**Kick-off memo: 200 W servo motor with holding brake and absolute encoder**

A builder of small assembly machines needs a motor for its vertical axes. It must position the axis, hold it when power fails and know its place at restart. We'll make 12,000 a year under contract. The factory cost aim is €120, tested.

**Drive and duty**
- 200 V AC, three-phase; 200 W and 0.637 N m at 3000 rpm, 2.05 N m peak, 5000 rpm at most.
- Continuous duty at 0 to 40 °C on a 305 mm square aluminium plate; insulation class F.
- Shaft load of 200 N across, 20 mm from the mounting face, with 80 N inward. Bearing life of 20,000 h at 3000 rpm.

**Holding and position**
- With power off, hold at least 0.64 N m, with no more than 2° of free movement.
- Release on 24 V ±10%, drawing at most 0.5 A at 24 V.
- Report 17 bits a turn over RS-485 from 5 V, and keep the turn count on the cabinet's 3.6 V battery.

**Fit**
- Flange 54 mm square, 5 mm thick; pilot 50 h7 x 2.5 mm; four M4 screws on a 60 mm circle, put in from the motor side.
- Shaft 11 h6, ending 30 mm from the mounting face and thicker only in its first 6 mm; key 4 x 4 x 20 mm, M4 hole in the end.
- At most 150 mm behind the mounting face, inside a 60 mm square. On one side only, the cable outlets may reach 45 mm from the axis.
- Two short leads: six-way power plug, nine-way encoder plug.
- At most 1.6 kg.

**Environment and service**
- IP65, with oil splash at the shaft.
- A workshop must be able to renew the brake's wearing part without drawing the rotor from the stator.

The designer's answer:

**1. Loads that set the bearings and shaft**

The side load dominates. I put the bearing centres 92.5 mm apart, with the load 27.5 mm ahead of the front one. The front bearing then carries 200 × 120 / 92.5 = 260 N and the rear 60 N. With 80 N of thrust, a 6001 sees about 0.56 × 260 + 1.9 × 80 = 298 N. Its 5.1 kN rating gives (5100 / 298)³ = 5,000 million turns, or about 27,800 h at 3000 rpm.

The front bearing is fixed both ways, because it takes the thrust. A 608 at the rear floats on a wave washer, so the shaft can grow with heat.

The shaft is C45. Its most stressed section is the 11.6 mm relief at the front bearing's rear shoulder: 5,260 N mm / 153 mm³ = 34 MPa.

**2. What stands behind what**

From the front come flange, motor, brake, rear bearing and encoder: 5 + 68 + 27 + 33 = 133 mm.

The alternative puts the brake behind the rear bearing. That moves the code disc another 26 mm from the bearing, where shaft run-out is larger. With the brake ahead of the bearing, the disc is about 16 mm from the bearing's centre.

**3. Torque from a 50 mm stator**

The 50 mm pilot bore suggests a 50 mm frame bore. In it I fit a 40 mm stack with a 30 mm bore. At 2.05 N m the shear in the air gap is 2.05 / (2π × 0.0148² × 0.04) = 37 kPa. A 25 mm stack would need 60 kPa, and so 1.6 times the current in the same slots.

- Twelve tooth coils face eight poles. A distributed winding would have end turns that cross, and there is little length for them.
- Each coil has 56 turns of 0.4 mm wire, four coils in series to a phase, in star. I estimate 0.43 N m/A, so 0.637 N m takes 1.5 A before losses. At 5000 rpm the winding generates 0.43 / √3 × 524 = 130 V, which leaves headroom below 200 V.
- The sheet is 0.5 mm M400-50A, 80 to a stack. A 0.35 mm sheet would lose less but needs 114 blanks; the cost aim decides for 0.5 mm.
- Twelve teeth and eight poles cog 24 times a turn, every 15°. Two magnet rows offset by 7.5° cancel the main part. Both use the same core: its keyway lies 3.75° off a pole, and the second core goes on reversed.
- A 0.2 mm glass band holds the magnets and leaves a 0.4 mm air gap.

**4. A brake that closes by itself**

A permanent-magnet brake would have no play, but it releases only within a band of current, and coil resistance changes much with heat. The brief allows 2°, so I choose springs.

Six springs of 4.08 N/mm, compressed 3.6 mm, give about 88 N. They clamp a disc on two faces at a mean radius of 16.2 mm: 2 × 0.35 × 88 × 0.0162 = 1.0 N m. Friction may fall to about 0.225 before the target is lost.

The disc slides on an 18 mm square hub. Its 0.1 mm of play, with the armature's 0.1 mm on its spacers, allows about 1.2°. The disc's square is broached to keep it there.

The coil has 1100 turns of 0.2 mm wire and 56 Ω, so it draws 24 / 56 = 0.43 A. Hub and spacers are austenitic stainless steel: plain steel would lead flux past the working gap.

**5. A body that cools, seals and stays light**

The frame is an aluminium extrusion, bored for the stack. In steel its 39 cm³ would add 200 g and use up the mass allowance. Flange, brake housing and rear cover are die-cast; milling them from bar would waste metal and machine time at 12,000 a year.

The section is a cross. Its hollow corners have a 3.8 mm radius about the mounting holes, so a 7 mm M4 head passes from behind. The lobes hold the M2.5 body screws, outside the seals.

Each seam has a spigot with an O-ring of 1 mm cord in a 0.8 mm deep gland, a squeeze of 20%. A lip seal closes the shaft.

**6. Position without adjustment**

A glass disc with 256 periods, each divided by 512, gives 131,072 steps, or 17 bits. A lamp shines through a fixed mask and the disc onto a sensor on the board.

Turning the disc to a zero mark would cost time on every motor. Instead the disc may stand at any angle and the board stores the zero. The fits and the disc's own error leave up to 0.02 mm of eccentricity; at the 11 mm track that is 0.1°, or 38 steps, so the board also stores a correction table. A shim in the disc's hub sets its gap to the mask.

**7. Cables within 18 mm of the side**

The body's side is 27 mm from the axis, which leaves 18 mm. A straight panel connector with its mating plug would exceed that. Two low moulded hoods reach 38 mm at most.

Each 6 mm jacket passes a rubber bush. A square ferrule crimped on it sits between two ribs of the hood and takes pull and twist. Feet under the screws stop the 1.5 mm gasket at 1.2 mm. The earth core has its own screw and slack, so it is strained last. The encoder cores lie in a loop that lets the cover stand off while the plug is mated.

**Making**
- Frame: 6063-T6 extrusion, sawn, bored, tapped, painted. One section along its whole length.
- Flange, housing, cover: A380 die castings with draft; bearing seats and spigots turned.
- Laminations: stamped from strip with self-bonding varnish.
- Rotor cores, balance rings, brake yoke and hub: pressed and sintered. Cores, rings and hub are bonded with 0.02 mm of play, because a press fit would put hoop stress in them.
- Shaft: turned, keyways milled, seats ground.
- Armature and brake plate: DC01, blanked and ground. Friction disc: hot-pressed bakelite, faced and broached. Spacers: 304 wire, cold-headed and ground. Springs: coiled.
- End insulators, brake bobbin, encoder carrier: PPS-GF40, for heat. Hoods: PBT-GF30. Gaskets and bushes: moulded NBR.
- Disc hub: turned brass. Connection ring and encoder board: FR4.
- Bought: bearings, seals, magnets, keys, clips, copper wire, code disc, lamp, sensor, plugs and screws.

**Assembly**
1. Stack, insulate and wind the stator; solder on the connection ring; bond it in the frame and fit its dowel.
2. Lead the phase cores through gasket and frame and solder them from the open rear.
3. Build, magnetise and balance the rotor.
4. Fit front bearing, shim and circlip in the flange, then rotor, shaft circlip and seal. Guide the rotor into the stator and screw the flange down.
5. Build the brake and screw it into its housing. Slide it on while turning the shaft until the hub enters the disc.
6. Press on the rear bearing from behind; add wave washer, shim and circlip.
7. Fit carrier, disc and board. Store the zero and the table over test leads.
8. Mate the encoder plug, close the cover, connect earth and brake, fit the hoods, test.

For a new friction disc, cover, encoder, power hood and brake housing come off. The yoke's back draws the rear bearing with it. The rotor stays in, but leans on the stator bore meanwhile, and the zero and the table must be stored again.

**Check against the brief**
- 200 W, 0.637 and 2.05 N m, 5000 rpm: supported by the estimates above; to be tested.
- Continuous duty, class F: I estimate 110 °C in the winding against 155 °C; to be tested.
- Shaft load: met; 34 MPa times a notch factor of 3 is 102, against a fatigue limit near 250 for C45. Bearing life: 27,800 h in fatigue; grease life in a frame near 90 °C to be worked out and tested.
- Holding: 1.0 N m at a friction of 0.35; to be tested on real linings. Free movement: met, 1.2° of 2°; plays half as large again give 1.8°.
- Brake current: met, 0.43 A, and 0.47 A at 0 °C, or 0.48 A with wire 4% low in resistance, of 0.5 A. Release at 21.6 V, hot: estimated pull 170 N against 88 N; to be tested.
- 17 bits, RS-485 and turn count: disc, sensor and cores provided; the board's other chips are still to be chosen, and accuracy is to be tested. The 20 mA lamp's drain on the battery must be worked out.
- Mounting and shaft sizes: met, with flange 54 x 5 mm, pilot 49.99 x 2.5 mm, four 4.5 mm holes for M4 on 60 mm, shaft end at 30 mm, key 4 x 4 x 20 mm and M4 in the tip; the shaft is 11 mm from 6 mm out to its tip.
- Length: met, 133 mm of 150. Outlets: met, 38 mm of 45. Body in 60 mm square: met, 54 mm without the flexible leads.
- Leads and plugs: met, two, with six and nine ways.
- Mass: 1.4 kg estimated; to be weighed.
- IP65: to be tested. Oil splash: an NBR lip faces it; its heat above the 90 °C frame is still to be calculated, with FKM instead if it passes 100 °C.
- Brake service: met, with the rotor left in place. Storing the table takes a master encoder, so workshops must be supplied with one.
- €120: not costed; parts, labour and test must be priced before release. Castings, sintered parts, one core for both rows, 0.5 mm sheet and the stored zero serve it.

Weak spots: the encoder connectors are rated to 105 °C and may see 103 °C, so a type rated higher must be found. The brake should lift only until its gap reaches 0.32 mm, so wear may take 0.12 mm; it is for holding, not for routine stopping. How many emergency stops that allows depends on the lining's wear rate and the buyer's load, and is to be settled before release.

design.py (build123d, millimetres) builds the pieces and their assembly, and ends with product, the parts list, where each made piece names the folder of its shop programs. Its other words: bodies: what moves as one, the first standing still; joins: how the copies of a body hold; joints: a tree, each at 0 in the pose drawn; after: joints that move first; stops: copies that meet at the end of a range; springs: their two ends; cables: drawn only; order: each copy with the way it comes from, and how far; show: about six seconds of the product at work; stands: false if it is held, hung or bolted down; mounted: what a wall, door or bench holds; yearly: how many are made in a year; spec: the ratings, loads, sizes and flows of such a product; drives: what moves each axis; tools: tool points with their payload. Part 1 of 2:

FILE: design.py
"""200 W AC servo motor on a 54 mm frame, with holding brake and absolute encoder."""

from math import copysign, cos, radians, sin, tan

from build123d import *


# Body
frame_w = 54
cover_h, housing_h, frame_h, flange_t = 33, 27, 68, 5
lobe_side, recess_r = 17.4, 3.8  # the corners are hollowed for the mounting screws
lobe_facet, lobe_r = 2.2, 1  # a facet runs down each edge
tie_x, tie_y = 24.4, 14.4  # M2.5 screws in the lobes
cover_tie_x = 24
tie_d, tie_hole, tie_thread = 2.5, 2.8, 7
notch_w, notch_h = 5.4, 3.3
seam = 0.3
skin_draft, core_draft, pocket_draft, cast_fillet = 0.7, 1.5, 3, 0.8
z_frame = cover_h + housing_h
z_flange = z_frame + frame_h
z_face = z_flange + flange_t

# Spigots, the same at all three seams
bore_d, spigot_d, spigot_id, spigot_h = 50, 49.96, 46, 4.5
oring_bore, oring_cord = 48, 1
gland_d, gland_w, gland_at = 48.4, 1.3, 1.6
lead_in = 0.4
punch_land = 0.2  # flat beside each chamfer of a sintered piece

# Front flange: pilot 50 h7, four holes for M4 on PCD 60
pilot_d, pilot_h = 49.99, 2.5
mount_pcd, mount_hole, flange_corner_d, flange_corner_r = 60, 4.5, 71.5, 2
pocket_ri, pocket_ro, rib_w, pocket_corner = 15.5, 22.5, 8, 1.2
pocket_depth = 4.5
rib_core_r, rib_core_d, rib_core_h = 20, 4.4, 4.5  # the ribs are cored from behind
seal_d, seal_h = 25, 4.5
seal_stop_d, seal_stop_h = 23.5, 1.5
front_bore, front_od, front_w = 12, 28, 8  # bearing 6001
front_boss_d, front_boss_h = 33.5, 14.2
bore_clip_d, bore_clip_t, bore_clip_groove = 29.4, 1.2, 1.3  # DIN 472 28 x 1.2
z_seal = z_face + pilot_h - seal_h
front_shim_id, front_shim_t = 20, 0.3  # DIN 988, picked to leave under 0.05 of end float
z_front = z_seal - seal_stop_h - front_w
z_clip = z_front - front_shim_t - bore_clip_t

# Stator: 12 teeth, 56 turns of 0.4 wire on each, four coils to a phase, in star
teeth, first_tooth = 12, 15
sheet_t, sheets = 0.5, 80
stator_od, stator_bore = 49.96, 30
tooth_w, tip_back, slot_floor, slot_mouth, slot_corner = 3.6, 15.9, 22, 2.2, 0.3
peg_r, peg_hole, peg_d, peg_h, peg_angles = 23.2, 1.6, 1.5, 2, (15, 135, 225)  # uneven, so that an insulator fits one way only
liner_t, liner_play, liner_lip = 0.2, 0.05, 15.1  # the liner's lips run down the mouth to liner_lip
needle_lane = 1.5  # left free between two coils for the winding needle
wedge_t, wedge_play = 0.25, 0.1
insulator_t, insulator_h, insulator_od, insulator_id, guard_h = 2.2, 5.6, 48.4, 30.3, 4.8
gate_w, gate_h = 4.8, 1.2  # a coil's ends reach their two pins through a gate in the insulator's wall
pin_x, pin_y, pin_d, pin_l, pin_depth, pin_hole = 22.65, 1.4, 0.6, 5.5, 2.6, 0.8
wire_d = 0.4
ring_od, ring_id, ring_t = 47.6, 30, 1
ring_peg_r, ring_peg_d, ring_peg_h, ring_peg_play, ring_peg_angles = 23.45, 1.3, 2.2, 0.1, (0, 120, 270)
ring_way_r, ring_way_d = 22.3, 8  # a scallop lets the phase cores under the ring
phase_r, phase_hole, phase_angles = 17.5, 1.1, (150, 180, 210)
land_d, land_h, land_w, land_ramp = 49, 13, 2, 1.5  # the stack stops on this land in the frame
dowel_d, dowel_play = 2, 0.1  # ISO 2338
stator_dowel_l, stator_dowel_y, z_stator_dowel = 4, -6.5, 77  # flush with the frame, under the power hood
stack_h = sheets * sheet_t
coil_in, coil_out = tip_back + liner_t + wedge_t + wedge_play, slot_floor - liner_t
window_w, window_h = tooth_w + 2 * liner_t, stack_h + 2 * insulator_t
z_stack = z_frame + land_h
z_ring = z_stack - insulator_h - ring_t

# Rotor: 8 poles in two rows
poles, row_skew = 8, 7.5
core_bore, core_od, core_h = 13, 23.8, stack_h / 2
core_rib_w, core_rib_h = 1.5, 0.6
core_mark_r, core_mark_d, core_mark_h = 9.5, 2, 0.3
magnet_t, magnet_edge, band_t = 2.5, 1.6, 0.2
rotor_d = core_od + 2 * magnet_t
balance_d, balance_t, balance_pcd, balance_hole = 28, 4, 21.5, 2.5

# Brake: six springs close it, 24 V lifts it
floor_t, brake_pilot_h = 4, 2
yoke_d, yoke_h, yoke_bore, yoke_play = 45, 17.5, 11.3, 0.1
groove_id, groove_od, groove_h = 22, 35, 14
brake_pcd, spacer_pcd, wire_way = 40, 39.5, 5
brake_screw, brake_screw_hole, brake_thread, spot_d, spot_depth = 3, 3.4, 5, 5.8, 0.2
brake_dowel_l, brake_dowel_angle, brake_dowel_depth = 8, 60, 5
plate_screw, plate_hole, plate_sink, plate_thread = 2, 2.2, 4.5, 4.5
springs, spring_pocket, spring_depth = 6, 3.3, 10
spring_od, spring_wire, spring_coils, spring_free = 3, 0.5, 10, 13.8
brake_gap, armature_t, lining_t, plate_t = 0.2, 2.9, 3, 2.4
armature_bore, plate_bore, lining_d, lining_relief, wire_notch_r = 11.5, 30, 35, 0.3, 21
spacer_d, spacer_play = 3.6, 0.1
hub_bore, hub_flats, hub_corner, hub_h, hub_play, hub_lead = 11, 18, 2.5, 10, 0.1, 0.25
bobbin_id, bobbin_od, bobbin_wall, bobbin_h, potting_t = 22.4, 34.6, 0.9, 13.4, 0.4
funnel_d, funnel_h = 48.2, 1.9  # the housing's mouth leads the brake in and stands clear of the terminal pins
spacer_h = brake_gap + armature_t + lining_t
z_yoke = cover_h + floor_t
z_poles = z_yoke + yoke_h
z_lining = z_poles + brake_gap + armature_t
z_plate = z_poles + spacer_h
z_hub = z_lining + 0.4

# Rear bearing 608, put in from behind and floating on a wave washer
rear_bore, rear_od, rear_w, rear_seat_d = 8, 22, 7, 22.01
wave_gap, wave_free, wave_t, wave_id, wave_od = 1, 1.6, 0.25, 16.5, 21.5
rear_shim_id, rear_shim_t = 16, 0.5  # DIN 988
rear_clip_d, rear_clip_t, rear_clip_groove = 23, 1, 1.1  # DIN 472 22 x 1
rear_boss_d, rear_boss_h = 26.94, 7.2
z_rear = z_yoke - 0.5 - rear_w
z_rear_clip = z_rear - wave_gap - rear_shim_t - rear_clip_t

# Encoder; its heights run rearward from the carrier's seat
carrier_pcd, carrier_screw, carrier_thread, carrier_pad_d = 39, 2.5, 5, 6.4
carrier_t, carrier_bore, carrier_od, carrier_wall_id, carrier_wall_od, carrier_wall_h = 2, 26.6, 39, 28, 31.4, 12.7
carrier_pilot_d, carrier_pilot_h = 27, 3.2
carrier_ledge, ear_w, ear_span = 7, 9, 47
limiter_d, limiter_bore = 4, 2.7  # a metal sleeve in each ear bears the screw's clamping force; the head laps over it onto the ear
post_r, post_d, post_h, post_hole, post_depth = 16.4, 5, 13.7, 1.8, 6.5
post_core_d, post_core_h = 2.6, 6
locator_post_d, locator_d, locator_h, locator_hole = 3.4, 1.5, 1.8, 1.55
track_r, lamp_angle = 11, 60
lamp_d, lamp_h, lamp_seat, holder_w, holder_r, holder_top, lamp_way = 4.7, 4.2, 6, 8.6, 6.8, 10.5, 4
mask_l, mask_w, mask_t, mask_r, mask_gap = 5.6, 6.4, 0.5, 10.7, 0.3
nest_h, nest_play = 0.4, 0.04
disc_d, disc_t, disc_play = 26, 1, 0.02
sleeve_d, sleeve_h, sleeve_bore, sleeve_depth, disc_flange_d, disc_flange_t, disc_screw_hole = 8.98, 8.8, 6, 6.5, 14, 1, 3.4
disc_shim_t = 0.5  # DIN 988, picked from 0.1 to 1 to set the gap to the mask
board_d, board_t, board_bore, board_hole = 38, 1.6, 7, 2.4
signal_ways, signal_socket_r, lamp_socket_r, way_pitch = 7, 13.35, 14.35, 1
socket_depth, socket_h = 5.35, 4.8  # Molex Pico-Clasp 202396
plug_at, plug_depth = 0.9, socket_depth + 0.5
plug_end = plug_at + plug_depth / 2
z_carrier = cover_h - spigot_h
disc_at = holder_top + mask_t + mask_gap
z_tail = z_carrier - disc_at - disc_t + sleeve_h - sleeve_depth + disc_shim_t

# Shaft: end 11 h6 x 30, key DIN 6885 A 4 x 4 x 20, M4 in the tip
shaft_d, shaft_out, shaft_step, shaft_chamfer = 10.995, 30, 5, 0.5
key_w, key_l, key_depth, key_back = 4, 20, 2.5, 2
keyway_w = 3.97  # 4 P9
tip_screw, tip_thread, tip_sink = 4, 10, 5
collar_d, waist_d, brake_neck_d = 15.5, 12.7, 10.5
bearing_tight, sleeve_play = 0.006, 0.01
bond_play = 0.02  # the sintered pieces slide on and are bonded, so that they bear no hoop stress
small_key_w, core_key_l, hub_key_l = 3, 36, 8  # DIN 6885 A 3 x 3 under rotor cores and brake hub
small_keyway_w, small_key_depth, bore_keyway_w, bore_key_depth = 2.98, 1.8, 3.02, 1.4
shaft_clip_d, shaft_clip_t, relief_w, relief_depth = 11.5, 1, 1.1, 0.2  # DIN 471 12 x 1
tail_screw, tail_thread, tail_sink = 3, 8, 3.6  # the disc's screw
z_tip = z_face + shaft_out

# Rear cover
cover_floor, cover_edge = 2.5, 0.5
cover_id, cover_seat_h = 48.4, 4.7
cover_pad_x, cover_pad_w, cover_pad_h, cover_pad_corner = 26.4, 25, 23, 6

# Outlets; a hood's y runs toward the flange from its bush end, its z away from the body
hood_w, hood_h, hood_wall, hood_corner, hood_draft = 24, 9.8, 1.5, 2, 1.5
hood_crown, hood_eaves = 15, 5.6
hood_screw, hood_screw_x, hood_hole, hood_seat, hood_notch = 2, 9.7, 2.3, 1.8, 4.6
power_hood = dict(top=91.5, length=28.5, slope=8.2, heel=hood_seat, screws=(6.5, 23.5))
signal_hood = dict(top=20, length=18.5, slope=5.5, heel=4.9, screws=(9.25,))
gasket_t, gasket_gap, foot_play = 1.5, 1.2, 0.2  # rubber of 50 Shore A
cable_d, cable_axis = 6, 4.3
bush_d, bush_out, bush_neck, bush_in, bush_squeeze = 10.4, 2, 8.2, 2, 0.3
ferrule_w, ferrule_l, ferrule_corner, ferrule_bore = 7.6, 3, 1.2, 5.5  # crimped square on each jacket
anchor_w, hood_rib, rib_foot, ferrule_play = 12, 1.3, 0.4, 0.2  # two ribs of the hood trap it
neck_l = hood_wall + 0.2
ferrule_at = neck_l + bush_in + hood_rib + (ferrule_l + 2 * ferrule_play) / 2
anchor_l = ferrule_l + ferrule_play + 2 * hood_rib
z_power_way, power_way_l, power_way_w = 67.1, 12, 5
z_signal_way, signal_way_d = 9.3, 10.5  # the board plug passes it with the gasket in place
collar_wall, collar_h = 0.8, 2.6
z_earth, earth_y, earth_screw, earth_screw_l = 77, 7.2, 2.5, 4  # the screw ends inside the wall
lug_t, lug_reach, lug_angle, lock_washer_t, lug_washer_d, lug_washer_t = 0.8, 7, 40, 0.4, 6, 0.5
earth_spot_d, earth_spot_depth = 6, 0.1  # kept free of paint
inline_w, inline_h, inline_l, inline_pitch, inline_at = 4.4, 3, 7.5, 1.25, 11  # the brake's plug under the power hood's roof
loop_r = 10  # the encoder's cores lie in a loop on the cover's floor

bow, plug_pitch, plug_l, power_plug_x = 20, 4.2, 23.7, -13

# Rating label
label_w, label_h, label_t, label_corner, z_label = 21, 32, 0.15, 1.5, 88

PITCH = {2: 0.4, 2.5: 0.45, 3: 0.5, 4: 0.7}
STANDING = (Align.CENTER, Align.CENTER, Align.MIN)
HANGING = (Align.CENTER, Align.CENTER, Align.MAX)


def polar(r, angle):
    return r * cos(radians(angle)), r * sin(radians(angle))


def circle_of(r, count, start=0):
    return [polar(r, start + 360 * k / count) for k in range(count)]


def pinwheel(x, y):
    return [(x, y), (-y, x), (-x, -y), (y, -x)]


def lean(height, draft):
    return height * tan(radians(draft))


frame_ties, cover_ties = pinwheel(tie_x, -tie_y), pinwheel(cover_tie_x, tie_y)
mount_holes = circle_of(mount_pcd / 2, 4, 45)
brake_screws = circle_of(brake_pcd / 2, 3)
brake_dowel = polar(brake_pcd / 2, brake_dowel_angle)
spacers = circle_of(spacer_pcd / 2, 3)
spring_seats = circle_of(brake_pcd / 2, springs, 180 / springs)
carrier_screws = circle_of(carrier_pcd / 2, 2, 90)
posts = circle_of(post_r, 3)
locators = circle_of(post_r, 2, lamp_angle + 90)
balance_holes = circle_of(balance_pcd / 2, poles)
pegs = [polar(peg_r, angle) for angle in peg_angles]
peg_holes = [polar(peg_r, angle) for angle in sorted({side * angle % 360 for angle in peg_angles for side in (1, -1)})]
ring_pegs = [polar(ring_peg_r, angle) for angle in ring_peg_angles]
tooth_angles = [first_tooth + 360 * k / teeth for k in range(teeth)]
coil_pins = [(pin_x, -pin_y), (pin_x, pin_y)]  # start and finish of the coil on +X
terminals = [tuple(Vector(*at).rotate(Axis.Z, angle))[:2] for angle in tooth_angles for at in coil_pins]


def half_section(points, rounded=()):
    """Half of a turned section, from (radius, height) corners; those in rounded get a casting's fillet."""
    with BuildSketch(Plane.XZ) as section:
        Polygon(*points, align=None)
        if rounded:
            fillet([section.vertices().sort_by_distance((*corner, 0))[0] for corner in rounded], cast_fillet)
    return section.sketch


def ring_section(inner_d, outer_d, z0, z1):
    return half_section([(inner_d / 2, z0), (outer_d / 2, z0), (outer_d / 2, z1), (inner_d / 2, z1)])


def drill_depth(d, thread):
    return thread + 4 * PITCH[d]


def tapped(d, thread):
    """A blind tapped hole down from each current location."""
    Cylinder(d / 2, thread, align=HANGING, mode=Mode.SUBTRACT)
    Cylinder((d - PITCH[d]) / 2, drill_depth(d, thread), align=HANGING, mode=Mode.SUBTRACT)


def from_below(points, z):
    return Locations(*[Location((x, y, z), (180, 0, 0)) for x, y in points])


def from_above(points, z):
    return Locations(*[(x, y, z) for x, y in points])


def from_outlet_side(points, x):
    return Locations(*[Location((-x, y, z), (0, -90, 0)) for y, z in points])


def body_outline(z, grow=0):
    """The section of frame, housing and cover."""
    across, arm, clear = frame_w + 2 * grow, 2 * (lobe_side + grow), lobe_side + recess_r
    with BuildSketch(Plane.XY.offset(z)) as outline:
        Rectangle(across, arm)
        Rectangle(arm, across)
        chamfer([v for v in outline.vertices() if max(abs(v.X), abs(v.Y)) > clear], lobe_facet + 2 * lean(grow, 22.5) * cos(radians(45)))
        fillet([v for v in outline.vertices() if max(abs(v.X), abs(v.Y)) > clear], lobe_r + grow)
        fillet([v for v in outline.vertices() if max(abs(v.X), abs(v.Y)) < clear], recess_r - grow)
    return outline.sketch


def lobe_notches(ties):
    """Room for a screw head at the rear end of four lobes."""
    size, r, past = 12, notch_w / 2, 1
    with BuildPart() as notch:
        with BuildSketch(Plane.XY.offset(-past)):
            RectangleRounded(size, size, r)
        extrude(amount=past + notch_h, taper=pocket_draft)
    away = size / 2 - r - lean(past + notch_h, pocket_draft)
    return [Pos(x + copysign(away, x), y + copysign(away, y)) * notch.part for x, y in ties]


def spigot(z, way):
    """Outside of a spigot with its O-ring gland, from the joint face at z to its end."""
    r, root = spigot_d / 2, gland_d / 2
    steps = [(r, 0), (r, gland_at), (root, gland_at), (root, gland_at + gland_w), (r, gland_at + gland_w),
             (r, spigot_h - lead_in), (r - lead_in, spigot_h)]
    return [(radius, z + way * h) for radius, h in steps]


# ---------------------------------------------------------------- housings

def flange_outline(z, grow=0):
    with BuildSketch(Plane.XY.offset(z)) as outline:
        Rectangle(frame_w + 2 * grow, frame_w + 2 * grow)
        Circle(flange_corner_d / 2 + grow, mode=Mode.INTERSECT)
        fillet(outline.vertices(), flange_corner_r + grow)
    return outline.sketch


def pilot_pockets():
    """The four pockets between the ribs, reaching a little above the pilot."""
    past = 1
    grow = lean(past, pocket_draft)
    with BuildPart() as pocket:
        with BuildSketch(Plane.XY.offset(pilot_h + past)) as mouth:
            Circle(pocket_ro + grow)
            Circle(pocket_ri - grow, mode=Mode.SUBTRACT)
            with Locations((0, (rib_w / 2 - grow) / sin(radians(45)))):
                Rectangle(frame_w, frame_w, rotation=45, align=Align.MIN, mode=Mode.INTERSECT)
            fillet(mouth.vertices(), pocket_corner + grow)
        extrude(amount=-past - pocket_depth, taper=pocket_draft)
        fillet(pocket.edges().group_by(Axis.Z)[0], cast_fillet)
    return [Rot(0, 0, 90 * k) * pocket.part for k in range(4)]


def flange_notches(z, grow=0):
    with BuildSketch(Plane.XY.offset(z)) as notches:
        for k, (x, y) in enumerate(pinwheel(tie_x + notch_w / 2, -tie_y)):
            with Locations((x, y)):
                SlotCenterToCenter(notch_w, notch_w + 2 * grow, rotation=90 * k)
    return notches.sketch


def flange_back(drop=0):
    """The cast hollow behind the flange, from the spigot's inside over the web to the bearing boss."""
    web, end = -flange_t, -flange_t - spigot_h
    return [(spigot_id / 2 + lean(drop, pocket_draft), end - drop), (spigot_id / 2 - lean(spigot_h, pocket_draft), web),
            (front_boss_d / 2 + lean(front_boss_h - flange_t, core_draft), web),
            (front_boss_d / 2 - lean(drop, core_draft), -front_boss_h - drop)]


def core_ribs():
    with from_above(circle_of(rib_core_r, 4, 45), -flange_t):
        Cone(rib_core_d / 2, rib_core_d / 2 - lean(rib_core_h, pocket_draft), rib_core_h, align=STANDING, mode=Mode.SUBTRACT)


def make_front_flange():
    """Origin in the mounting face."""
    seat, shoulder, seal_floor = front_od / 2, z_front + front_w - z_face, z_seal - z_face
    clip, back = z_clip + bore_clip_groove - z_face, flange_back()
    with BuildPart() as flange:
        extrude(flange_outline(-flange_t), flange_t, taper=core_draft)
        revolve(half_section([(0, pilot_h), (pilot_d / 2 - seam, pilot_h), (pilot_d / 2, pilot_h - seam), (pilot_d / 2, 0), (0, 0)]), Axis.Z)
        revolve(half_section([(0, 0), (spigot_d / 2, 0), *spigot(-flange_t, -1)[1:], *back, (0, -front_boss_h)], back[1:3]), Axis.Z)
        revolve(half_section([
            (0, pilot_h), (seal_d / 2 + seam, pilot_h), (seal_d / 2, pilot_h - seam), (seal_d / 2, seal_floor),
            (seal_stop_d / 2, seal_floor), (seal_stop_d / 2, shoulder), (seat, shoulder), (seat, clip),
            (bore_clip_d / 2, clip), (bore_clip_d / 2, clip - bore_clip_groove), (seat, clip - bore_clip_groove),
            (seat, lead_in - front_boss_h), (seat + lead_in, -front_boss_h), (0, -front_boss_h)]), Axis.Z, mode=Mode.SUBTRACT)
        add(pilot_pockets(), mode=Mode.SUBTRACT)
        extrude(flange_notches(0), -notch_h, taper=pocket_draft, mode=Mode.SUBTRACT)
        core_ribs()
        with from_above(mount_holes, 0):
            Hole(mount_hole / 2)
        with from_above(frame_ties, 0):
            Hole(tie_hole / 2)
    return flange.part


def hood_screws(hood):
    """(y, z) of a hood's screws on the body."""
    return [(y, hood["top"] - at) for at in hood["screws"] for y in (-hood_screw_x, hood_screw_x)]


frame_bore = [(bore_d / 2 + seam, frame_h), (bore_d / 2, frame_h - 2 * seam), (bore_d / 2, land_h), (land_d / 2, land_h),
              (land_d / 2, land_h - land_w), (bore_d / 2, land_h - land_w - land_ramp), (bore_d / 2, 2 * seam), (bore_d / 2 + seam, 0)]


def make_stator_frame():
    """Origin in the rear joint face."""
    with BuildPart() as frame:
        extrude(body_outline(0), frame_h)
        chamfer(frame.edges().group_by(Axis.Z)[0] + frame.edges().group_by(Axis.Z)[-1], seam)
        revolve(half_section([(0, frame_h), *frame_bore, (0, 0)]), Axis.Z, mode=Mode.SUBTRACT)
        with from_above(frame_ties, frame_h):
            tapped(tie_d, tie_thread)
        with from_below(frame_ties, 0):
            tapped(tie_d, tie_thread)
        with BuildSketch(Plane.YZ.offset(-frame_w / 2)):
            with Locations((0, z_power_way - z_frame)):
                SlotOverall(power_way_l, power_way_w)
            with Locations(*[(y, z - z_frame) for y, z in hood_screws(power_hood)]):
                Circle(hood_screw / 2)
            with Locations((earth_y, z_earth - z_frame)):
                Circle(earth_screw / 2)
            with Locations((stator_dowel_y, z_stator_dowel - z_frame)):
                Circle(dowel_d / 2)
        extrude(amount=frame_w / 4, mode=Mode.SUBTRACT)
        with from_outlet_side([(earth_y, z_earth - z_frame)], frame_w / 2):
            Cylinder(earth_spot_d / 2, earth_spot_depth, align=HANGING, mode=Mode.SUBTRACT)
    return frame.part


def housing_back(drop=0):
    """The cast hollow behind the brake housing, round the bearing boss."""
    boss = rear_boss_d / 2 + lead_in
    return [(spigot_id / 2 + lean(drop, pocket_draft), -spigot_h - drop), (spigot_id / 2 - lean(spigot_h, pocket_draft), 0),
            (boss + lean(spigot_h, pocket_draft), 0), (boss - lean(drop, pocket_draft), -spigot_h - drop)]


def carrier_pads(drop=0):
    """Two pads for the encoder carrier, tied to the spigot."""
    r = carrier_pad_d / 2 + lean(spigot_h, pocket_draft)
    with BuildSketch() as pads:
        with PolarLocations(carrier_pcd / 2, 2, 90):
            Circle(r)
            Rectangle(r + 1, 2 * r, align=(Align.MIN, Align.CENTER))
    extrude(pads.sketch, -spigot_h - drop, taper=pocket_draft)


housing_bore = [
    (funnel_d / 2, housing_h + spigot_h), (spigot_id / 2, housing_h + spigot_h - funnel_h), (spigot_id / 2, floor_t + brake_pilot_h + 1),
    ((yoke_d + yoke_play) / 2, floor_t + brake_pilot_h), ((yoke_d + yoke_play) / 2, floor_t), (rear_seat_d / 2 + seam, floor_t),
    (rear_seat_d / 2, floor_t - seam), (rear_seat_d / 2, lead_in - rear_boss_h), (rear_seat_d / 2 + lead_in, -rear_boss_h)]
rear_clip_edges = (z_rear_clip - cover_h, z_rear_clip - cover_h + rear_clip_groove)


def make_brake_housing():
    """Origin in the rear joint face."""
    pilot, back = rear_boss_d / 2, housing_back()
    with BuildPart() as housing:
        extrude(body_outline(housing_h), -housing_h, taper=skin_draft)
        add(lobe_notches(frame_ties), mode=Mode.SUBTRACT)
        revolve(half_section([(0, housing_h), *spigot(housing_h, 1), (0, housing_h + spigot_h)]), Axis.Z)
        revolve(half_section([(0, floor_t), (spigot_d / 2, floor_t), *spigot(0, -1)[1:], *back, (pilot, -spigot_h), (pilot, seam - rear_boss_h),
                              (pilot - seam, -rear_boss_h), (0, -rear_boss_h)], back[1:3]), Axis.Z)
        carrier_pads()
        revolve(half_section([(0, housing_h + spigot_h), *housing_bore, (0, -rear_boss_h)]), Axis.Z, mode=Mode.SUBTRACT)
        revolve(ring_section(rear_od - 1, rear_clip_d, *rear_clip_edges), Axis.Z, mode=Mode.SUBTRACT)
        with from_above([brake_dowel], floor_t):
            Cylinder(dowel_d / 2, floor_t, align=HANGING, mode=Mode.SUBTRACT)
        with from_above(frame_ties, 0):
            Hole(tie_hole / 2)
        with from_above(brake_screws, floor_t):
            Cylinder(brake_screw_hole / 2, floor_t, align=HANGING, mode=Mode.SUBTRACT)
        with from_above(brake_screws, spot_depth):
            Cylinder(spot_d / 2, spigot_h, align=HANGING, mode=Mode.SUBTRACT)
        with from_below(cover_ties, 0):
            tapped(tie_d, tie_thread)
        with from_below(carrier_screws, -spigot_h):
            tapped(carrier_screw, carrier_thread)
    return housing.part


def cover_casting(stock=0):
    """The cover as it leaves the die, with stock on its joint face."""
    top, seat = cover_h + stock, cover_h - cover_seat_h
    with BuildPart() as cup:
        extrude(body_outline(top, lean(stock, skin_draft)), -top, taper=skin_draft)
        chamfer(cup.edges().group_by(Axis.Z)[0], cover_edge)
        with Locations((0, 0, cover_floor)):
            Cone(cover_id / 2 - lean(seat - cover_floor, core_draft), cover_id / 2 + lean(top - seat, core_draft), top - cover_floor,
                 align=STANDING, mode=Mode.SUBTRACT)
        fillet(cup.edges().filter_by(GeomType.CIRCLE).filter_by_position(Axis.Z, cover_floor, cover_floor), 2 * cast_fillet)
        add(lobe_notches(cover_ties), mode=Mode.SUBTRACT)
    return cup.part


cover_seat = [(bore_d / 2 + seam, cover_h), (bore_d / 2, cover_h - 2 * seam), (bore_d / 2, cover_h - cover_seat_h)]


def make_rear_cover():
    """Origin in the rear face."""
    with BuildPart() as cover:
        add(cover_casting())
        revolve(half_section([(0, cover_h), *cover_seat, (0, cover_h - cover_seat_h)]), Axis.Z, mode=Mode.SUBTRACT)
        with BuildSketch(Plane.YZ.offset(-cover_pad_x)):
            RectangleRounded(cover_pad_w, 2 * cover_pad_h, cover_pad_corner)
        extrude(amount=-2, mode=Mode.SUBTRACT)
        with from_above(cover_ties, 0):
            Hole(tie_hole / 2)
        with BuildSketch(Plane.YZ.offset(-cover_pad_x)):
            with Locations((0, z_signal_way)):
                Circle(signal_way_d / 2)
            with Locations(*hood_screws(signal_hood)):
                Circle(hood_screw / 2)
        extrude(amount=frame_w / 4, mode=Mode.SUBTRACT)
    return cover.part


# ---------------------------------------------------------------- stator

def on_tooth(x, y):
    """A place given along and across the tooth on the slot's -Y side, in the coordinates of the slot on +X."""
    c, s = polar(1, 180 / teeth)
    return x * c + y * s, y * c - x * s


def mirrored(half):
    return [*half, *[(x, -y) for x, y in reversed(half) if y]]


def slot_corners(inset=0, start=stator_bore / 2 - 1):
    """Corners of the slot on +X, from its mouth round to its mouth; inset is the liner's thickness."""
    c, s = polar(1, 180 / teeth)
    lip, side, back, floor = slot_mouth / 2 - inset, tooth_w / 2 + inset, tip_back + inset, slot_floor - inset
    return mirrored([(start, -lip), ((back - lip * s) / c, -lip), on_tooth(back, side), on_tooth(floor, side), (floor / c, 0)])


def slot_outline(inset=0, start=stator_bore / 2 - 1):
    """The slot with its mouth, which runs into the bore."""
    with BuildSketch() as slot:
        Polygon(*slot_corners(inset, start), align=None)
        if not inset:
            fillet([v for v in slot.vertices() if abs(v.Y) > slot_mouth / 2 + 0.1], slot_corner)
    return slot.sketch


stator_keyway_x = stator_dowel_l + dowel_play - frame_w / 2


def make_lamination():
    """The keyway in its rim takes the frame's dowel."""
    slot = slot_outline()
    with BuildPart() as sheet:
        with BuildSketch():
            Circle(stator_od / 2)
            Circle(stator_bore / 2, mode=Mode.SUBTRACT)
            with PolarLocations(0, teeth):
                add(slot, mode=Mode.SUBTRACT)
            with Locations((stator_keyway_x, stator_dowel_y)):
                RectangleRounded(stator_dowel_l, dowel_d + dowel_play, slot_corner, align=(Align.MAX, Align.CENTER), mode=Mode.SUBTRACT)
            with Locations(*peg_holes):
                Circle(peg_hole / 2, mode=Mode.SUBTRACT)
        extrude(amount=sheet_t)
    return sheet.part


def make_slot_liner():
    """Its lips line the slot's mouth, and it runs on through the floor of each end insulator."""
    slot, room = slot_outline(0, liner_lip), slot_outline(liner_t)
    with BuildPart() as liner:
        with BuildSketch():
            add(slot)
            add(room, mode=Mode.SUBTRACT)
        extrude(amount=window_h, dir=(0, 0, 1))
    return liner.part


def make_slot_wedge():
    """Folded to a T and pushed in after winding: its feet shut the mouth over the liner's lips, and its doubled web parts the two phases."""
    c, s = polar(1, 180 / teeth)
    back, toe, crest = tip_back + liner_t, window_w / 2 + wedge_play, coil_out / c - 2 * wedge_play
    with BuildPart() as wedge:
        with BuildSketch():
            Polygon(*mirrored([(back / c, 0), on_tooth(back, toe), on_tooth(back + wedge_t, toe),
                               ((back + wedge_t - wedge_t * s) / c, -wedge_t), (crest, -wedge_t)])[:-1], align=None)
        extrude(amount=window_h, dir=(0, 0, 1))
    return wedge.part


def make_end_insulator():
    """Origin on the end of the stack. The coils are wound between its outer wall and its twelve guards; the rear one bears pins and ring."""
    slot, wall_h, guard_t = slot_outline(-liner_play), insulator_h - insulator_t, coil_in - insulator_id / 2
    with BuildPart() as insulator:
        with Locations((0, 0, insulator_t)):
            Cone(insulator_od / 2, insulator_od / 2 - lean(wall_h, 1), wall_h, align=STANDING)
        with BuildSketch(Plane.XY.offset(insulator_h)):
            RegularPolygon(slot_floor + liner_play + lean(wall_h, 1), teeth, major_radius=False)
        extrude(amount=-wall_h, taper=1, mode=Mode.SUBTRACT)
        with BuildSketch():
            Circle(insulator_od / 2)
            Circle(insulator_id / 2, mode=Mode.SUBTRACT)
            with PolarLocations(0, teeth):
                add(slot, mode=Mode.SUBTRACT)
        extrude(amount=insulator_t)
        with BuildSketch(Plane.XY.offset(insulator_t)):
            with PolarLocations(coil_in - guard_t / 2, teeth, first_tooth):
                Rectangle(guard_t, window_w)
        extrude(amount=guard_h - insulator_t, taper=1)
        with BuildSketch(Plane.XY.offset(insulator_t)):
            with PolarLocations(coil_out + 0.5, teeth, first_tooth):
                Rectangle(1, window_w)
        extrude(amount=wall_h - gate_h, taper=1)
        with BuildSketch(Plane.XY.offset(insulator_h)):
            with PolarLocations(pin_x, teeth, first_tooth):
                Rectangle(gate_w, gate_w)
        extrude(amount=-gate_h, taper=pocket_draft, mode=Mode.SUBTRACT)
        with from_above(terminals, insulator_h - gate_h):
            Cylinder(pin_d / 2, pin_depth, align=HANGING, mode=Mode.SUBTRACT)
        with from_above(ring_pegs, insulator_h):
            Cylinder(ring_peg_d / 2, ring_peg_h, align=STANDING)
        chamfer(insulator.edges().group_by(Axis.Z)[-1], seam)
        with from_above(pegs, 0):
            Cylinder(peg_d / 2, peg_h, align=HANGING)
    return insulator.part


def make_coil():
    """The winding of the tooth on +X, origin at the rear end of the stack. Each end is wrapped twice round its pin."""
    seat = gate_h - insulator_h
    with BuildPart() as coil:
        for x in (coil_in, coil_out):
            build = lean(x, 180 / teeth) - needle_lane / 2 / cos(radians(180 / teeth)) - window_w / 2
            with BuildSketch(Plane.YZ.offset(x)):
                with Locations((0, stack_h / 2)):
                    RectangleRounded(window_w + 2 * build, window_h + 2 * build, build + 0.5)
        loft(ruled=True)
        with Locations((0, 0, stack_h / 2)):
            Box(frame_w, window_w, window_h, mode=Mode.SUBTRACT)
        with from_above([((coil_out + x) / 2 - wire_d, y) for x, y in coil_pins], seat - wire_d):
            Cylinder(wire_d / 2, pin_x - coil_out, rotation=(0, 90, 0))
        with from_above(coil_pins, seat):
            Cylinder(pin_d / 2 + wire_d, 2 * wire_d, align=HANGING)
            Cylinder(pin_d / 2, 2 * wire_d, align=HANGING, mode=Mode.SUBTRACT)
    return coil.part


def ring_outline():
    """Three notches meet the insulator's pegs before the pins reach their holes."""
    with BuildSketch() as outline:
        Circle(ring_od / 2)
        with Locations(*[(x, -y) for x, y in ring_pegs]):
            Circle((ring_peg_d + ring_peg_play) / 2, mode=Mode.SUBTRACT)
        with Locations((-ring_way_r - ring_way_d / 2, 0)):
            Circle(ring_way_d / 2, mode=Mode.SUBTRACT)
    return outline.sketch


def make_connection_ring():
    outline = ring_outline()
    with BuildPart() as ring:
        with BuildSketch():
            add(outline)
            Circle(ring_id / 2, mode=Mode.SUBTRACT)
            with Locations(*terminals):
                Circle(pin_hole / 2, mode=Mode.SUBTRACT)
            with Locations(*[polar(phase_r, a) for a in phase_angles]):
                Circle(phase_hole / 2, mode=Mode.SUBTRACT)
        extrude(amount=ring_t)
    return ring.part


# ---------------------------------------------------------------- rotor

# Ground seats of the shaft: (diameter, from, to), measured from the mounting face
end_seat = (shaft_d, shaft_step + 1, shaft_out)
front_seat = (front_bore + bearing_tight, z_front - z_face, shaft_step)
core_seat = (core_bore - bond_play, z_stack - balance_t - z_face, z_stack + stack_h + balance_t - z_face)
hub_seat = (hub_bore - bond_play, z_hub - z_face, z_hub + hub_h - z_face)
rear_seat = (rear_bore + bearing_tight, z_rear - z_face, z_rear + rear_w - z_face)
tail_seat = (sleeve_bore - sleeve_play, z_tail - z_face, z_rear - z_face)
# Grooves: (root diameter, from); the circlip's, then a relief at each shoulder
shaft_grooves = [(shaft_clip_d, front_seat[1] + front_w), (front_bore - 2 * relief_depth, front_seat[1]),
                 *[(round(d) - 2 * relief_depth, to - relief_w) for d, _, to in (core_seat, hub_seat, rear_seat)]]

# Keyways, all toward -Y: (length, width, floor from the axis, middle)
end_keyway = (key_l, keyway_w, round(shaft_d) / 2 - key_depth, shaft_out - key_back - key_l / 2)
core_keyway = (core_key_l, small_keyway_w, core_bore / 2 - small_key_depth, z_stack + core_h - z_face)
hub_keyway = (hub_key_l, small_keyway_w, hub_bore / 2 - small_key_depth, z_hub + (hub_h - relief_w + lead_in) / 2 - z_face)


def shaft_front(stock=0):
    """(radius, z) from the tip to the collar."""
    end, seat = end_seat[0] / 2 + stock, front_seat[0] / 2 + stock
    return [(end - shaft_chamfer - stock, shaft_out), (end, shaft_out - shaft_chamfer - stock), (end, end_seat[1]), (seat, shaft_step), (seat, front_seat[1]),
            (collar_d / 2 - seam, front_seat[1]), (collar_d / 2, front_seat[1] - seam)]


def shaft_rear(stock=0):
    """(radius, z) from the tail to the collar; each seat starts with a lead-in."""
    points = []
    for (d, start, end), behind in ((tail_seat, None), (rear_seat, brake_neck_d), (hub_seat, waist_d), (core_seat, None)):
        r = d / 2 + stock
        ramp = min(lead_in, d / 2 - points[-1][0]) if points else lead_in
        points += [(d / 2 - ramp, start), (r, start + ramp + stock), (r, end)]
        if behind:
            points += [(behind / 2, end)]
    return [*points, (collar_d / 2 - seam, core_seat[2]), (collar_d / 2, core_seat[2] + seam)]


def make_shaft():
    """Origin in the plane of the mounting face."""
    tail = tail_seat[1]
    with BuildPart() as shaft:
        revolve(half_section([(0, tail), *shaft_rear(), *reversed(shaft_front()), (0, shaft_out)]), Axis.Z)
        for d, z in shaft_grooves:
            revolve(ring_section(d, collar_d + 1, z, z + relief_w), Axis.Z, mode=Mode.SUBTRACT)
        for length, width, floor, middle in (end_keyway, core_keyway, hub_keyway):
            with BuildSketch(Plane.XZ.offset(floor)):
                with Locations((0, middle)):
                    SlotOverall(length, width, rotation=90)
            extrude(amount=width, mode=Mode.SUBTRACT)
        with from_above([(0, 0)], shaft_out):
            tapped(tip_screw, tip_thread)
            Cone(0, tip_sink / 2, tip_sink / 2, align=HANGING, mode=Mode.SUBTRACT)
        with from_below([(0, 0)], tail):
            tapped(tail_screw, tail_thread)
            Cone(0, tail_sink / 2, tail_sink / 2, align=HANGING, mode=Mode.SUBTRACT)
    return shaft.part


def make_key(width=key_w, length=key_l):
    with BuildPart() as key:
        with BuildSketch():
            SlotOverall(length, width, rotation=90)
        extrude(amount=width)
        chamfer(key.edges().group_by(Axis.Z)[0] + key.edges().group_by(Axis.Z)[-1], 0.2)
    return key.part


def sintered_bore(d, fit_d, h, lead=lead_in):
    """A bore of d, with the lead-ins of its finished size."""
    r, land = d / 2, fit_d / 2 + punch_land
    return half_section([(0, 0), (land + lead, 0), (land, lead), (r, lead), (r, h - lead), (land, h - lead), (land + lead, h), (0, h)])


def bore_keyway(fit_d, angle=0):
    """Toward -Y, or turned from there by angle."""
    with BuildSketch() as keyway:
        with PolarLocations(0, 1, angle):
            RectangleRounded(bore_keyway_w, fit_d / 2 + bore_key_depth, 0.15, align=(Align.CENTER, Align.MAX))
    return keyway.sketch


def core_bore_keyway():
    return bore_keyway(core_bore, -row_skew / 2)


def core_outline():
    with BuildSketch() as outline:
        Circle(core_od / 2)
        with PolarLocations(core_od / 2, poles, 180 / poles):
            RectangleRounded(2 * core_rib_h, core_rib_w, 0.3)
    return outline.sketch


def make_rotor_core(bore=core_bore):
    """One row of the rotor; its ribs space the magnets. Its keyway lies half the skew off a pole, so two cores with their dimples outward stand skewed."""
    with BuildPart() as core:
        extrude(core_outline(), core_h)
        revolve(sintered_bore(bore, core_bore, core_h), Axis.Z, mode=Mode.SUBTRACT)
        extrude(core_bore_keyway(), core_h, mode=Mode.SUBTRACT)
        with from_above([(0, core_mark_r)], core_h):
            Cone(core_mark_d / 2 - core_mark_h, core_mark_d / 2, core_mark_h, align=HANGING, mode=Mode.SUBTRACT)
    return core.part


def make_balance_ring(bore=core_bore):
    """Shuts the magnets in at one end; its holes take the balancing putty."""
    with BuildPart() as ring:
        Cylinder(balance_d / 2, balance_t, align=STANDING)
        revolve(sintered_bore(bore, core_bore, balance_t), Axis.Z, mode=Mode.SUBTRACT)
        with from_above(balance_holes, balance_t):
            Hole(balance_hole / 2)
    return ring.part


def make_magnet():
    """The pole on +X: crowned, with a concentric land under the band."""
    half = 180 / poles
    edge = core_od / 2 + magnet_edge
    with BuildPart() as magnet:
        with BuildSketch():
            with BuildLine():
                crown = ThreePointArc(polar(edge, 3 - half), (rotor_d / 2 + 0.15, 0), polar(edge, half - 3))
                Polyline(crown @ 1, (0, 0), crown @ 0)
            make_face()
            Circle(rotor_d / 2, mode=Mode.INTERSECT)
            Circle(core_od / 2, mode=Mode.SUBTRACT)
            for angle in (half, -half):
                Rectangle(frame_w, core_rib_w + 0.1, rotation=angle, mode=Mode.SUBTRACT)
        extrude(amount=core_h)
    return magnet.part


def make_tube(inner_d, outer_d, height):
    with BuildPart() as tube:
        revolve(ring_section(inner_d, outer_d, 0, height), Axis.Z)
    return tube.part


def make_magnet_band():
    return make_tube(rotor_d, rotor_d + 2 * band_t, stack_h)


# ---------------------------------------------------------------- brake

def yoke_groove(z):
    """The coil's groove, with the way out for its leads."""
    with BuildSketch(Plane.XY.offset(z)) as groove:
        Circle(groove_od / 2)
        Rectangle(yoke_d, wire_way, align=(Align.MAX, Align.CENTER))
        Circle(groove_id / 2, mode=Mode.SUBTRACT)
    return groove.sketch


def yoke_compact(top):
    """The yoke as pressed, up to top."""
    bore, rim = yoke_bore / 2, yoke_d / 2
    with BuildPart() as compact:
        revolve(half_section([(bore, 0), (rim - punch_land - lead_in, 0), (rim - punch_land, lead_in), (rim, lead_in), (rim, top), (bore, top)]), Axis.Z)
        extrude(yoke_groove(yoke_h - groove_h), yoke_h, mode=Mode.SUBTRACT)
    return compact.part


def make_brake_yoke():
    """Its back overlaps the rear bearing's inner ring, and draws the bearing off with the housing when the lining is changed."""
    with BuildPart() as yoke:
        add(yoke_compact(yoke_h))
        with from_above(spring_seats, yoke_h):
            Cylinder(spring_pocket / 2, spring_depth, align=HANGING, mode=Mode.SUBTRACT)
        with from_above(spacers, yoke_h):
            tapped(plate_screw, plate_thread)
        with from_below(brake_screws, 0):
            tapped(brake_screw, brake_thread)
        with from_below([brake_dowel], 0):
            Cylinder((dowel_d + dowel_play) / 2, brake_dowel_depth, align=HANGING, mode=Mode.SUBTRACT)
            Cone(0, dowel_d / 2 + lead_in, dowel_d / 2 + lead_in, align=HANGING, mode=Mode.SUBTRACT)
    return yoke.part


bobbin_tube = bobbin_id + 2 * bobbin_wall
bobbin_rim = bobbin_wall - 0.1


def make_brake_bobbin():
    tube, rim = bobbin_tube / 2, bobbin_od / 2
    with BuildPart() as bobbin:
        revolve(half_section([
            (bobbin_id / 2, 0), (rim, 0), (rim, bobbin_rim), (tube, bobbin_wall), (tube, bobbin_h - bobbin_wall),
            (rim, bobbin_h - bobbin_rim), (rim, bobbin_h), (bobbin_id / 2 - lean(bobbin_h, 0.6), bobbin_h)]), Axis.Z)
    return bobbin.part


def make_brake_coil():
    return make_tube(bobbin_tube, bobbin_od - 0.2, bobbin_h - 2 * bobbin_wall)


def make_brake_potting():
    return make_tube(groove_id, groove_od, potting_t)


def make_brake_spring():
    return make_tube(spring_od - 2 * spring_wire, spring_od, spring_depth + brake_gap)


def rim_notch(r, angle, width):
    with Locations(polar(r + width, angle)):
        SlotCenterToCenter(2 * width, width, rotation=angle, mode=Mode.SUBTRACT)


def make_armature():
    """Slides on the three spacers, which take its torque."""
    with BuildPart() as armature:
        with BuildSketch():
            Circle(yoke_d / 2)
            Circle(armature_bore / 2, mode=Mode.SUBTRACT)
            with Locations(*spacers):
                Circle((spacer_d + spacer_play) / 2, mode=Mode.SUBTRACT)
            rim_notch(wire_notch_r, 180, wire_way)
        extrude(amount=armature_t)
    return armature.part


def make_brake_plate():
    with BuildPart() as plate:
        with BuildSketch():
            Circle(yoke_d / 2)
            Circle(plate_bore / 2, mode=Mode.SUBTRACT)
            rim_notch(wire_notch_r, 180, wire_way)
        extrude(amount=plate_t)
        with from_above(spacers, plate_t):
            CounterSinkHole(plate_hole / 2, plate_sink / 2, counter_sink_angle=90)
    return plate.part


def make_brake_spacer():
    return make_tube(plate_hole, spacer_d, spacer_h)


def hub_outline(play=0, z=0):
    with BuildSketch(Plane.XY.offset(z)) as square:
        RectangleRounded(hub_flats + play, hub_flats + play, hub_corner + play / 2)
    return square.sketch


def make_brake_hub(bore=hub_bore):
    with BuildPart() as hub:
        extrude(hub_outline(z=lead_in), hub_h - lead_in)
        extrude(hub_outline(-2 * punch_land, lead_in), -lead_in, taper=45)
        revolve(sintered_bore(bore, hub_bore, hub_h, hub_lead), Axis.Z, mode=Mode.SUBTRACT)
        extrude(bore_keyway(hub_bore), hub_h, mode=Mode.SUBTRACT)
    return hub.part


def make_friction_disc(stock=0):
    """Relieved in the middle, so that it rubs on its outer band only."""
    band, rim, top = plate_bore / 2, lining_d / 2, lining_t + stock
    with BuildPart() as disc:
        revolve(half_section([(0, lining_relief), (band - lining_relief, lining_relief), (band + stock, -stock),
                              (rim - lean(lining_t + stock, 1), -stock), (rim + lean(stock, 1), top), (0, top)]), Axis.Z)
        extrude(hub_outline(hub_play - stock), top, mode=Mode.SUBTRACT)
    return disc.part


# ---------------------------------------------------------------- encoder

def lamp_channel():
    """The way for the lamp's leads through floor and wall."""
    with BuildSketch() as channel:
        with Locations(polar(carrier_od / 2 - 2, lamp_angle)):
            Rectangle(12, lamp_way, rotation=lamp_angle)
    return channel.sketch


def carrier_moulding():
    with BuildPart() as carrier:
        with BuildSketch() as floor:
            Circle(carrier_od / 2)
            RectangleRounded(ear_w, ear_span, 3)
            with Locations(*carrier_screws):
                Circle(limiter_d / 2, mode=Mode.SUBTRACT)
        extrude(amount=carrier_t)
        with Locations((0, 0, carrier_t)):
            Cone(carrier_wall_od / 2, carrier_wall_od / 2 - lean(carrier_wall_h - carrier_t, 1), carrier_wall_h - carrier_t, align=STANDING)
        with from_above(posts, carrier_t):
            Cone(post_d / 2 + 0.1, post_d / 2 + 0.1 - lean(post_h - carrier_t, 1), post_h - carrier_t, align=STANDING)
        with from_above(locators, carrier_t):
            Cone(locator_post_d / 2, locator_post_d / 2 - lean(post_h - carrier_t, 1), post_h - carrier_t, align=STANDING)
        with from_above(locators, post_h):
            Cylinder(locator_d / 2, locator_h, align=STANDING)
        chamfer(carrier.edges().group_by(Axis.Z)[-1], seam)
        revolve(half_section([(0, 0), (carrier_bore / 2, 0), (carrier_bore / 2 - lean(carrier_ledge, 0.6), carrier_ledge),
                              (carrier_wall_id / 2, carrier_ledge), (carrier_wall_id / 2 + lean(post_h - carrier_ledge, 1), post_h), (0, post_h)]), Axis.Z, mode=Mode.SUBTRACT)
        with BuildSketch(Plane.XY.offset(lamp_seat)):
            with PolarLocations(holder_r, 1, lamp_angle):
                RectangleRounded(carrier_od / 2, holder_w, 1, align=(Align.MIN, Align.CENTER))
            Circle(carrier_wall_id / 2 + 1, mode=Mode.INTERSECT)
        extrude(amount=holder_top + nest_h - lamp_seat, taper=1)
        with BuildSketch(Plane.XY.offset(holder_top)):
            with PolarLocations(mask_r, 1, lamp_angle):
                Rectangle(mask_l + nest_play, mask_w + nest_play)
        extrude(amount=nest_h, mode=Mode.SUBTRACT)
        extrude(lamp_channel(), lamp_seat, taper=pocket_draft, mode=Mode.SUBTRACT)
        with from_above([polar(track_r, lamp_angle)], lamp_seat):
            Cone(lamp_d / 2 + 0.1, lamp_d / 2 + 0.05, holder_top - lamp_seat, align=STANDING, mode=Mode.SUBTRACT)
        with from_above(posts, post_h):
            Cone(post_hole / 2 - lean(post_depth, 0.6), post_hole / 2, post_depth, align=HANGING, mode=Mode.SUBTRACT)
        with from_above(posts, 0):
            Cone(post_core_d / 2, post_core_d / 2 - lean(post_core_h, 1), post_core_h, align=STANDING, mode=Mode.SUBTRACT)
    return carrier.part


def make_encoder_carrier():
    """Origin on its seat, +Z to the rear. Its bored pilot centres it; the mask's nest and the board's two pins come from one mould half."""
    with BuildPart() as carrier:
        add(carrier_moulding())
        Cylinder(carrier_pilot_d / 2, carrier_pilot_h, align=STANDING, mode=Mode.SUBTRACT)
    return carrier.part


hub_outside = [(sleeve_d / 2 - seam, sleeve_h), (sleeve_d / 2, sleeve_h - seam), (sleeve_d / 2, 0), (disc_flange_d / 2, 0), (disc_flange_d / 2, -disc_flange_t)]
hub_inside = [(sleeve_bore / 2 + seam, sleeve_h), (sleeve_bore / 2, sleeve_h - seam), (sleeve_bore / 2, sleeve_h - sleeve_depth),
              (disc_screw_hole / 2, sleeve_h - sleeve_depth), (disc_screw_hole / 2, -disc_flange_t)]


def make_disc_hub():
    """Origin in the face that the code disc is bonded to."""
    with BuildPart() as hub:
        revolve(half_section([*hub_outside, *reversed(hub_inside)]), Axis.Z)
    return hub.part


def make_code_disc():
    """Its bore is ground true to its tracks and centres it on the hub."""
    with BuildPart() as disc:
        revolve(ring_section(sleeve_d + disc_play, disc_d, 0, disc_t), Axis.Z)
        chamfer(disc.edges().filter_by(GeomType.CIRCLE).sort_by(SortBy.RADIUS)[:2], 0.15)
    return disc.part


def make_block(length, width, height):
    with BuildPart() as block:
        Box(length, width, height, align=STANDING)
    return block.part


def make_lamp():
    """TO-46 can, origin on top of its rim."""
    with BuildPart() as lamp:
        Cylinder(lamp_d / 2, lamp_h, align=STANDING)
        fillet(lamp.edges().group_by(Axis.Z)[-1], 1)
        Cylinder(lamp_d / 2 + 0.4, 0.4, align=HANGING)
    return lamp.part


def make_encoder_board():
    """Its underside carries the photo array and faces the disc."""
    with BuildPart() as board:
        with BuildSketch():
            Circle(board_d / 2)
            Circle(board_bore / 2, mode=Mode.SUBTRACT)
            with Locations(*posts):
                Circle(board_hole / 2, mode=Mode.SUBTRACT)
            with Locations(*locators):
                Circle(locator_hole / 2, mode=Mode.SUBTRACT)
        extrude(amount=board_t)
    return board.part


def make_board_plug(ways):
    """Pico-Clasp plug, in the coordinates of its socket; the rib on top keys it."""
    with BuildPart() as plug:
        with Locations((plug_at, 0, 0.5)):
            Box(plug_depth, (ways + 1) * way_pitch, socket_h - 1.1, align=STANDING)
            Box(plug_depth, 0.8, socket_h - 0.8, align=STANDING)
    return plug.part


def make_board_socket(ways):
    """Pico-Clasp side-entry header, mouth toward +X."""
    plug = make_board_plug(ways)
    with BuildPart() as socket:
        Box(socket_depth, (ways + 2) * way_pitch, socket_h, align=STANDING)
        add(plug, mode=Mode.SUBTRACT)
    return socket.part


# ---------------------------------------------------------------- outlets

def hood_block(hood, inset=0):
    """A hood's outer form; with inset, the room inside it."""
    length, half, top = hood["length"], hood_w / 2 - inset, hood_h - inset
    slant = 0.42 * inset
    with BuildPart() as block:
        with BuildSketch():
            with Locations((0, -length / 2)):
                RectangleRounded(2 * half, length - 2 * inset, hood_corner - inset / 2)
        extrude(amount=top, taper=hood_draft)
        for side in (1, -1):
            split(bisect_by=Plane((side * (hood_crown / 2 - slant), 0, top), z_dir=(side * (hood_h - hood_eaves), 0, (hood_w - hood_crown) / 2)), keep=Keep.BOTTOM)
        split(bisect_by=Plane((0, hood["slope"] - length + slant, top), z_dir=(0, hood["heel"] - hood_h, hood["slope"])), keep=Keep.BOTTOM)
    return block.part


def screw_bays(hood, z, grow=0):
    """Open bays for the screw heads; one near the heel takes the corner away."""
    size = 12
    with BuildSketch(Plane.XY.offset(z)) as bays:
        for x, y in hood_holes(hood):
            along = size if hood["length"] + y < hood_notch + hood_wall else hood_notch
            with Locations((x + copysign((size - hood_notch) / 2, x), y - (along - hood_notch) / 2)):
                RectangleRounded(size + 2 * grow, along + 2 * grow, hood_notch / 2 + grow - 0.3)
    return bays.sketch

def bush_outline(width, y):
    """A round-topped opening about the cable, down to the gasket."""
    with BuildSketch(Plane.XZ.offset(-y)) as outline:
        with Locations((0, cable_axis)):
            Circle(width / 2)
        Polygon((-width / 2 - 0.15, 0), (width / 2 + 0.15, 0), (width / 2, cable_axis), (-width / 2, cable_axis), align=None)
    return outline.sketch


def hood_anchor():
    """Two ribs with a pocket between them: it holds the ferrule against pull, push and twist."""
    roof = hood_h - hood_wall
    with BuildPart() as anchor:
        with BuildSketch(Plane.XY.offset(roof)):
            with Locations((0, -ferrule_at)):
                Rectangle(anchor_w, anchor_l)
                Rectangle(ferrule_w + ferrule_play, ferrule_l + ferrule_play, mode=Mode.SUBTRACT)
        extrude(amount=rib_foot - roof, taper=0.6)
        extrude(bush_outline(cable_d + ferrule_play, 0), ferrule_at + anchor_l, dir=(0, -1, 0), mode=Mode.SUBTRACT)
    return anchor.part


def hood_room(hood):
    block, anchor = hood_block(hood, hood_wall), hood_anchor()
    with BuildPart() as room:
        add(block)
        extrude(screw_bays(hood, hood_h, hood_wall + 0.1), -hood_h, taper=hood_draft, mode=Mode.SUBTRACT)
        add(anchor, mode=Mode.SUBTRACT)
    return room.part


def hood_holes(hood):
    return [(side * hood_screw_x, -at) for at in hood["screws"] for side in (1, -1)]


def make_hood(hood):
    """A foot under each screw stands on the metal and sets the gasket's squeeze."""
    block, room, bays = hood_block(hood), hood_room(hood), screw_bays(hood, 0, -foot_play)
    with BuildPart() as shell:
        add(block)
        add(room, mode=Mode.SUBTRACT)
        with BuildSketch():
            add(bays)
            with Locations((0, -hood["length"] / 2)):
                RectangleRounded(hood_w, hood["length"], hood_corner, mode=Mode.INTERSECT)
        extrude(amount=-gasket_gap, taper=hood_draft)
        extrude(screw_bays(hood, hood_h, lean(hood_h - hood_seat, hood_draft)), hood_seat - hood_h, taper=hood_draft, mode=Mode.SUBTRACT)
        extrude(bush_outline(bush_neck, 0), hood_wall + 1, dir=(0, -1, 0), mode=Mode.SUBTRACT)
        with from_above(hood_holes(hood), 0):
            Hole(hood_hole / 2)
    return shell.part


def make_power_hood():
    return make_hood(power_hood)


def make_encoder_hood():
    return make_hood(signal_hood)


def make_gasket(hood, way_z, way_l, way_w, windows=()):
    """Drawn at its free thickness. Its collar lines the hole in the wall, so that no core touches the metal."""
    length, way_at, bays = hood["length"], (0, way_z - hood["top"]), screw_bays(hood, 0)
    with BuildPart() as gasket:
        with BuildSketch():
            with Locations((0, -length / 2)):
                RectangleRounded(hood_w, length, hood_corner)
            add(bays, mode=Mode.SUBTRACT)
            for at, length_between, width, angle in windows:
                with Locations(at):
                    SlotCenterToCenter(length_between, width, rotation=angle, mode=Mode.SUBTRACT)
        extrude(amount=gasket_t)
        for inset, mode in ((0, Mode.ADD), (collar_wall, Mode.SUBTRACT)):
            with BuildSketch(Plane.XY.offset(gasket_t)):
                with Locations(way_at):
                    SlotOverall(way_l - 2 * inset, way_w - 2 * inset) if way_l > way_w else Circle(way_w / 2 - inset)
            extrude(amount=-gasket_t - collar_h, mode=mode)
    return gasket.part


def make_power_gasket():
    """With a window for the earth lug."""
    reach = lug_reach - 2
    across, along = polar(reach / 2, -lug_angle)
    window = ((across - earth_y, along + z_earth - power_hood["top"]), reach, lug_washer_d + 0.4, -lug_angle)
    return make_gasket(power_hood, z_power_way, power_way_l, power_way_w, [window])


def make_encoder_gasket():
    return make_gasket(signal_hood, z_signal_way, signal_way_d, signal_way_d)


def make_cable_bush():
    """In the hood's coordinates. The hood squeezes its neck onto the cable; a collar lies on each side of the wall."""
    with BuildPart() as bush:
        with BuildSketch(Plane.XZ):
            with Locations((0, cable_axis)):
                Circle(bush_d / 2)
        extrude(amount=-bush_out)
        fillet(bush.edges().group_by(Axis.Y)[-1], 0.6)
        extrude(bush_outline(bush_neck + 2 * bush_squeeze, 0), neck_l, dir=(0, -1, 0))
        with BuildSketch(Plane.XZ.offset(neck_l)):
            Rectangle(bush_d, hood_h - hood_wall, align=(Align.CENTER, Align.MIN))
        extrude(amount=bush_in)
        with BuildSketch(Plane.XZ):
            with Locations((0, cable_axis)):
                Circle(cable_d / 2)
        extrude(amount=bush_d, both=True, mode=Mode.SUBTRACT)
    return bush.part


def make_label():
    """Left blank."""
    with BuildPart() as label:
        with BuildSketch():
            RectangleRounded(label_w, label_h, label_corner)
        extrude(amount=label_t)
    return label.part


# ---------------------------------------------------------------- standard parts

def make_cap_screw(d, length):
    """ISO 4762."""
    head, socket = {2: (3.8, 1.5), 2.5: (4.5, 2), 3: (5.5, 2.5)}[d]
    with BuildPart() as screw:
        Cylinder(d / 2, length, align=HANGING)
        Cylinder(head / 2, d, align=STANDING)
        chamfer(screw.edges().group_by(Axis.Z)[0] + screw.edges().group_by(Axis.Z)[-1], d / 10)
        with BuildSketch(Plane.XY.offset(d)):
            RegularPolygon(socket / 2, 6, major_radius=False)
        extrude(amount=-0.55 * d, mode=Mode.SUBTRACT)
    return screw.part


def make_pan_screw(d, length, head, height):
    """ISO 7045 and ISO 7049, cross recess."""
    with BuildPart() as screw:
        Cylinder(d / 2, length, align=HANGING)
        chamfer(screw.edges().group_by(Axis.Z)[0], d / 8)
        Cylinder(head / 2, height, align=STANDING)
        fillet(screw.edges().group_by(Axis.Z)[-1], height / 2)
        with BuildSketch(Plane.XY.offset(height)):
            Rectangle(d, 0.5)
            Rectangle(0.5, d)
        extrude(amount=-height / 2, mode=Mode.SUBTRACT)
    return screw.part


def make_plate_screw():
    """ISO 10642 M2 x 12."""
    r, head = plate_screw / 2, plate_sink / 2
    with BuildPart() as screw:
        revolve(half_section([(0, 0), (head, 0), (r, r - head), (r, -11.8), (r - 0.2, -12), (0, -12)]), Axis.Z)
        with BuildSketch():
            RegularPolygon(0.65, 6, major_radius=False)
        extrude(amount=-1, mode=Mode.SUBTRACT)
    return screw.part


def make_bearing_ring(bore, outside, width, outer):
    step = bore + 0.32 * (outside - bore)
    with BuildPart() as ring:
        revolve(ring_section(step + 0.1, outside, 0, width) if outer else ring_section(bore, step, 0, width), Axis.Z)
        rims = ring.edges().filter_by(GeomType.CIRCLE).sort_by(SortBy.RADIUS)
        chamfer(rims[-2:] if outer else rims[:2], 0.3)
        if outer:
            for z in (0, width - 0.3):
                revolve(ring_section(step, outside - 0.3 * (outside - bore), z, z + 0.3), Axis.Z, mode=Mode.SUBTRACT)
    return ring.part


def make_circlip(inner_d, outer_d, thickness, lug_r, lug_d):
    with BuildPart() as clip:
        with BuildSketch():
            Circle(outer_d / 2)
            Circle(inner_d / 2, mode=Mode.SUBTRACT)
            Rectangle(outer_d, 2 * lug_d * 0.8, align=(Align.MIN, Align.CENTER), mode=Mode.SUBTRACT)
            with Locations((lug_r, lug_d * 0.8), (lug_r, -lug_d * 0.8)):
                Circle(lug_d / 2)
                Circle(lug_d / 4, mode=Mode.SUBTRACT)
        extrude(amount=thickness)
    return clip.part


def make_shim(bore, outside, thickness):
    """DIN 988, with the play of its tolerances."""
    return make_tube(bore + 0.1, outside - 0.1, thickness)


def make_wave_washer():
    """Three waves, drawn at its free height."""
    rise, sunk = (wave_free - wave_t) / 2, (wave_free - wave_gap) / 2
    rims = [Edge.make_spline([(*polar(d / 2, a), rise * (1 + cos(radians(3 * a))) - sunk) for a in range(0, 360, 10)], periodic=True) for d in (wave_id, wave_od)]
    with BuildPart() as washer:
        add(Solid.extrude(Face.make_surface_from_curves(*rims), (0, 0, wave_t)))
    return washer.part


def make_o_ring():
    with BuildPart() as ring:
        Torus((oring_bore + oring_cord) / 2, oring_cord / 2)
    return ring.part


def make_shaft_seal():
    """Lip toward the machine's oil; the lip is drawn at its free size."""
    lip, rim = front_bore / 2 - 0.15, seal_d / 2 + 0.05
    with BuildPart() as seal:
        revolve(half_section([(lip + 0.8, 0), (rim - 0.4, 0), (rim, 0.4), (rim, seal_h), (10.3, seal_h), (10.3, 1.3), (8.9, 1.3),
                              (8.9, seal_h - 0.7), (lip + 0.8, seal_h - 0.7), (lip, seal_h - 1.5), (lip + 0.8, 1.3)]), Axis.Z)
    return seal.part
